We supply 19-inch equipment racks and need a blank panel to close three unused units at the front.
Open units let hot exhaust air return to the equipment inlets, and let fingers reach inside.

1. **Space.** One unit is 44.45 mm high. Neighbouring panels stop 0.4 mm inside their own unit boundaries. With the panel centred, the gap to each neighbour must not exceed 1 mm.
2. **Rack interface.** Overall width is 482.6 mm, by the rack standard. The opening between the rails is 450 mm. Screw holes stand 465.1 mm apart across and 57.15 mm apart vertically, centred in the space. The spacing across can be 3 mm out either way.
3. **Screws.** These come with the rack: M6, 10-32 or 12-24, with heads 10 to 13 mm across.
4. **Push.** 50 N at the middle of the uncut panel may bend it 6 mm at most, even with slack screws, and leave no lasting bend.
5. **Mass.** 600 g at most, for freight and one-handed fitting.
6. **Customer cut-outs.** Customers cut their own holes for switches and connectors. These may go anywhere between the rails, and what they fit needs the room behind.
7. **Service.** It must go on and come off from the front, with neighbours in place. It must not drop while the screws at one end are out.
8. **Handling.** No sharp edges on either face or in the screw openings.
9. **Appearance.** Black, for dry indoor use. Light scratches should not stand out, and the finish must not flake under screw heads or beside cut-outs.
10. **Supply.** 2,000 a year, in lots of a few hundred, at a works cost of 16 dollars or less. The maker is a rack hardware shop selling many heights and widths. It won't buy tools that fit only one size, and has little labour for hand deburring.

---

**What the empty rack space asks for**

The panel has three jobs: cover the space, resist a push, and fit rails that are not exactly spaced. Its own weight is only about 5 N. The 50 N push governs the thickness, and the worst case is slack screws, when the ends can pivot.

**1. One flat plate, with no folded edges**

A thinner sheet with its long edges folded back would be stiffer for its mass. But the folds would stand behind the panel and take away space where customers want to cut holes. They would also add a bending step. A flat plate leaves both faces clear and comes straight off the front, so I accept the thicker sheet.

**2. Aluminium, 3 mm thick**

I treat the plate as a beam between the screw columns, 465.1 mm apart, with pivoting ends.

- Second moment of area: 132.55 × 3³ / 12 = 298 mm⁴.
- Bend at 50 N: 50 × 465.1³ / (48 × 69,000 × 298) = 5.1 mm.
- Bending stress at the middle: (50 × 465.1 / 4) / (132.55 × 3² / 6) = 29 MPa.

The brief allows 6 mm. Bend goes with the inverse cube of thickness, so 2.5 mm sheet would give 5.1 × (3 / 2.5)³ = 8.8 mm and fail. At 4 mm the panel would weigh about 690 g, over the limit. Stock 3 mm sheet lies between the two.

Steel is the real alternative. At 2 mm it would bend about 5.8 mm and pass, but it would weigh about 1.0 kg. It would also leave edges that can rust wherever a customer cuts a hole.

I choose 6061-T6. Its yield strength of 276 MPa is over nine times the bending stress, it cuts cleanly on a router and it takes anodising. Mass is about 191 cm³ × 2.70 g/cm³ = 516 g.

**3. Height set by the neighbours**

Three units make 133.35 mm. I take off 0.8 mm, giving a height of 132.55 mm. Each long edge then stands 0.4 mm inside its boundary, and with the neighbour's own 0.4 mm the gap is 0.8 mm. A gasket would seal better, but it would add a piece and a gluing step to a panel with a 16-dollar limit. I leave it out and accept a small leak.

At each end the back overlaps the rail by (482.6 − 450) / 2 = 16.3 mm. The rails therefore take an inward push directly.

**4. Closed slots for rails that are out of pitch**

With the panel centred, a 3 mm spacing error puts each screw 1.5 mm off its nominal place. A 7.1 mm round hole gives an M6 screw only 0.55 mm each way. A 9 mm round hole would just accept the error, but would leave a centred 10 mm head a seat only 0.5 mm wide.

So each opening is a horizontal slot, 10.4 × 7.1 mm. An M6 screw can move 2.2 mm each way across and 0.55 mm each way vertically. The narrow 7.1 mm width keeps a seat above and below even the smallest head.

The slot centres are 8.75 mm from the short edges, which leaves 8.75 − 5.2 = 3.55 mm of metal outside each slot before the edge breaks. I keep the slots closed. If they ran out to the edge, the panel could slide sideways off its remaining screws once one end was undone.

**5. Edges broken on both faces, by different amounts**

- The front rim has a 0.5 mm chamfer, where hands meet it most.
- The front slot mouths have only 0.2 mm. The mouth is then 7.5 mm wide, and a centred 10 mm head still bears on up to 1.25 mm above and below.
- The back rim and back slot edges have 0.3 mm, so no sharp edge meets fingers or scrapes the rail.
- The outside corners have a 1 mm radius.

**6. Routing from nested sheet**

A blanking die half a metre long would serve only this size, so it is ruled out. Punching with general tools is quicker than routing, but leaves sheared edges that need separate deburring. A router cuts the outline and slots and chamfers both faces in one set-up, with stock tools. Another panel size needs only a new cutting program.

A 2000 × 1000 mm sheet takes 4 × 7 = 28 panels with 6.5 mm lanes between them. The nest measures 1949.9 × 966.9 mm and uses about 90% of the sheet. At 2,000 panels a year that is 72 sheets.

The process asks three things of the shape:

- The plate stays flat, so the vacuum table can hold each panel after it is cut free.
- The slots are wider than the 6 mm end mill.
- A 6 mm dovetail cutter must pass down through the 7.1 mm slots and the lanes to chamfer the back edges from above. This saves turning the panel over.

**7. Grained and black anodised**

Paint or powder could chip under a tightened screw head or beside a customer's cut-out. Anodising grows from the metal and does not peel in that way. I ask for about 20 µm, dyed black and sealed. A lengthwise grain on the front, put on before anodising, helps light scratches blend in. The panel hangs by its slots in the bath, which keeps contact marks off the plain face.

**Making a lot**

1. Lay 3 mm sheet on the router's vacuum table.
2. Cut the slots and outlines with the 6 mm end mill.
3. Chamfer the front edges.
4. Chamfer the back edges with the dovetail cutter, through the slots and lanes.
5. Grain the front lengthwise on a wide belt, about 180 grit.
6. Anodise, dye black and seal.
7. Inspect, cover with film and pack.

**Bought parts**

None go into the panel. The four screws, and any washers and cage nuts, belong to the rack.

**Fitting at the rack**

1. Fit cage nuts if the rails have square holes.
2. Peel off the film and hold the panel to the rails, grained face outward.
3. Start all four screws.
4. Centre the panel between its neighbours and tighten.

**Check against the brief**

1. **Space:** met. The gap is 0.8 mm to each neighbour with the panel centred.
2. **Rack interface:** met. Width is 482.6 mm and the slot centres are 465.1 × 57.15 mm apart. The slots take a 3 mm spacing error with M6, the largest of the three screws.
3. **Screws:** met. All three sizes pass through the slots, and their heads are wider than the 7.1 mm slot width.
4. **Push:** met by calculation, with 5.1 mm of bend and 29 MPa at the middle with pivoting ends. Both figures are for an uncut panel. A large customer cut-out will weaken it.
5. **Mass:** met, at 516 g.
6. **Customer cut-outs:** met. Both faces are flat and nothing stands behind. A fresh cut shows bare aluminium.
7. **Service:** met. The panel comes straight forward once four screws are out. With one end undone, the closed slots keep it on the two screws left at the other end. These must stay tight, or the free end can sag. There is no handle or captive screw, so the technician must support it by hand as the last two screws come out.
8. **Handling:** met by design, with every edge broken by 0.2 to 0.5 mm. Scatter in sheet thickness can vary the chamfers, so they need checking on the first panels.
9. **Appearance:** black and grained as asked. Resistance to scratches and flaking is to be tested.
10. **Supply:** not costed, so the 16-dollar limit isn't shown to be met. Before release, sheet, router time, graining, anodising and packing must be priced per panel for a lot of a few hundred. Stock sheet, nesting, one router set-up and the absence of a gasket or fasteners serve the 16-dollar aim. No size-specific tool or hand deburring is planned.

One further weakness is electrical. The anodic layer insulates, so an installer who wants the panel bonded to the rack must put a toothed washer under one screw head and test the path through the screw to the rack.

design.py (build123d, millimetres) builds the pieces and their assembly, and ends with product, the parts list, where each made piece names the folder of its shop programs. Its other words: bodies: what moves as one, the first standing still; order: each copy with the way it comes from, and how far; stands: false if it is held, hung or bolted down; mounted: what a wall, door or bench holds; part_of: the larger machine; yearly: how many are made in a year; spec: the ratings, loads, sizes and flows of such a product; tools: tool points with their payload.

FILE: design.py
"""Blank panel, 3U, for a 19-inch rack."""
from build123d import *


# Rack face: EIA-310 / IEC 60297, 19 in, 3U
UNIT = 44.45
UNITS = 3
PANEL_GAP = 0.8  # to the neighbouring panel
WIDTH = 482.6
HEIGHT = UNITS * UNIT - PANEL_GAP
SLOT_PITCH_X = 465.1  # from rail to rail: .34 in from each short edge
SLOT_EDGE = 37.7  # 1.484 in from each long edge: third and seventh rail hole
SLOT_PITCH_Y = HEIGHT - 2 * SLOT_EDGE

# Slots for M6, 10-32 or 12-24 rack screws: .41 x .28 in
SLOT_LENGTH = 10.4
SLOT_WIDTH = 7.1

THICKNESS = 3
CORNER_RADIUS = 1  # nearly square but safe to handle
EDGE_BREAK = 0.5  # chamfer on the rim of the front face
SLOT_BREAK = 0.2  # small, to leave a seat for the screw heads
BACK_BREAK = 0.3  # chamfer on rim and slots at the back, where fingers and rails bear

MATERIAL = "aluminium 6061-T6"


def make_panel():
    """Flat plate about its middle, with its back on z = 0."""
    with BuildPart() as panel:
        with BuildSketch():
            RectangleRounded(WIDTH, HEIGHT, CORNER_RADIUS)
            with GridLocations(SLOT_PITCH_X, SLOT_PITCH_Y, 2, 2):
                SlotOverall(SLOT_LENGTH, SLOT_WIDTH, mode=Mode.SUBTRACT)
        extrude(amount=THICKNESS)  # plain back without flange or rib
        front = panel.faces().sort_by(Axis.Z)[-1]
        chamfer(front.outer_wire().edges(), EDGE_BREAK)
        front = panel.faces().sort_by(Axis.Z)[-1]
        chamfer(front.inner_wires().edges(), SLOT_BREAK)
        back = panel.faces().sort_by(Axis.Z)[0]
        chamfer(back.edges(), BACK_BREAK)
    return panel.part


if __name__ == "__main__":
    assembly = Compound(children=[
        Location((0, 0, HEIGHT / 2), (90, 0, 0)) * make_panel(),  # Panel-1
    ])

product = {
    "name": "Rack blank panel, 19 in, 3U",
    "yearly": 2000,
    "pieces": {
        "Panel": {"folder": "panel", "material": MATERIAL, "finish": "black anodised aluminium, brushed"},
    },
    "bodies": {"panel": ["Panel-1"]},
    "order": [{"put": ["Panel-1"]}],
    "stands": False,
    "mounted": ["Panel-1"],  # by four screws that belong to the rack
    "part_of": "19-inch equipment rack",
    "spec": {
        "size": [WIDTH, THICKNESS, HEIGHT],
        "grams": 516,
        "mates": [["Panel-1", f"rack 19 {UNITS}U"]],
        "swap": {"pull": [0, -1, 0], "grip": "Panel-1", "tools": True},  # no handle: held by its face and edges
        "loads": [{"on": "Panel-1", "newtons": 50, "way": [0, 1, 0], "at": [0, -THICKNESS, HEIGHT / 2]}],
    },
}
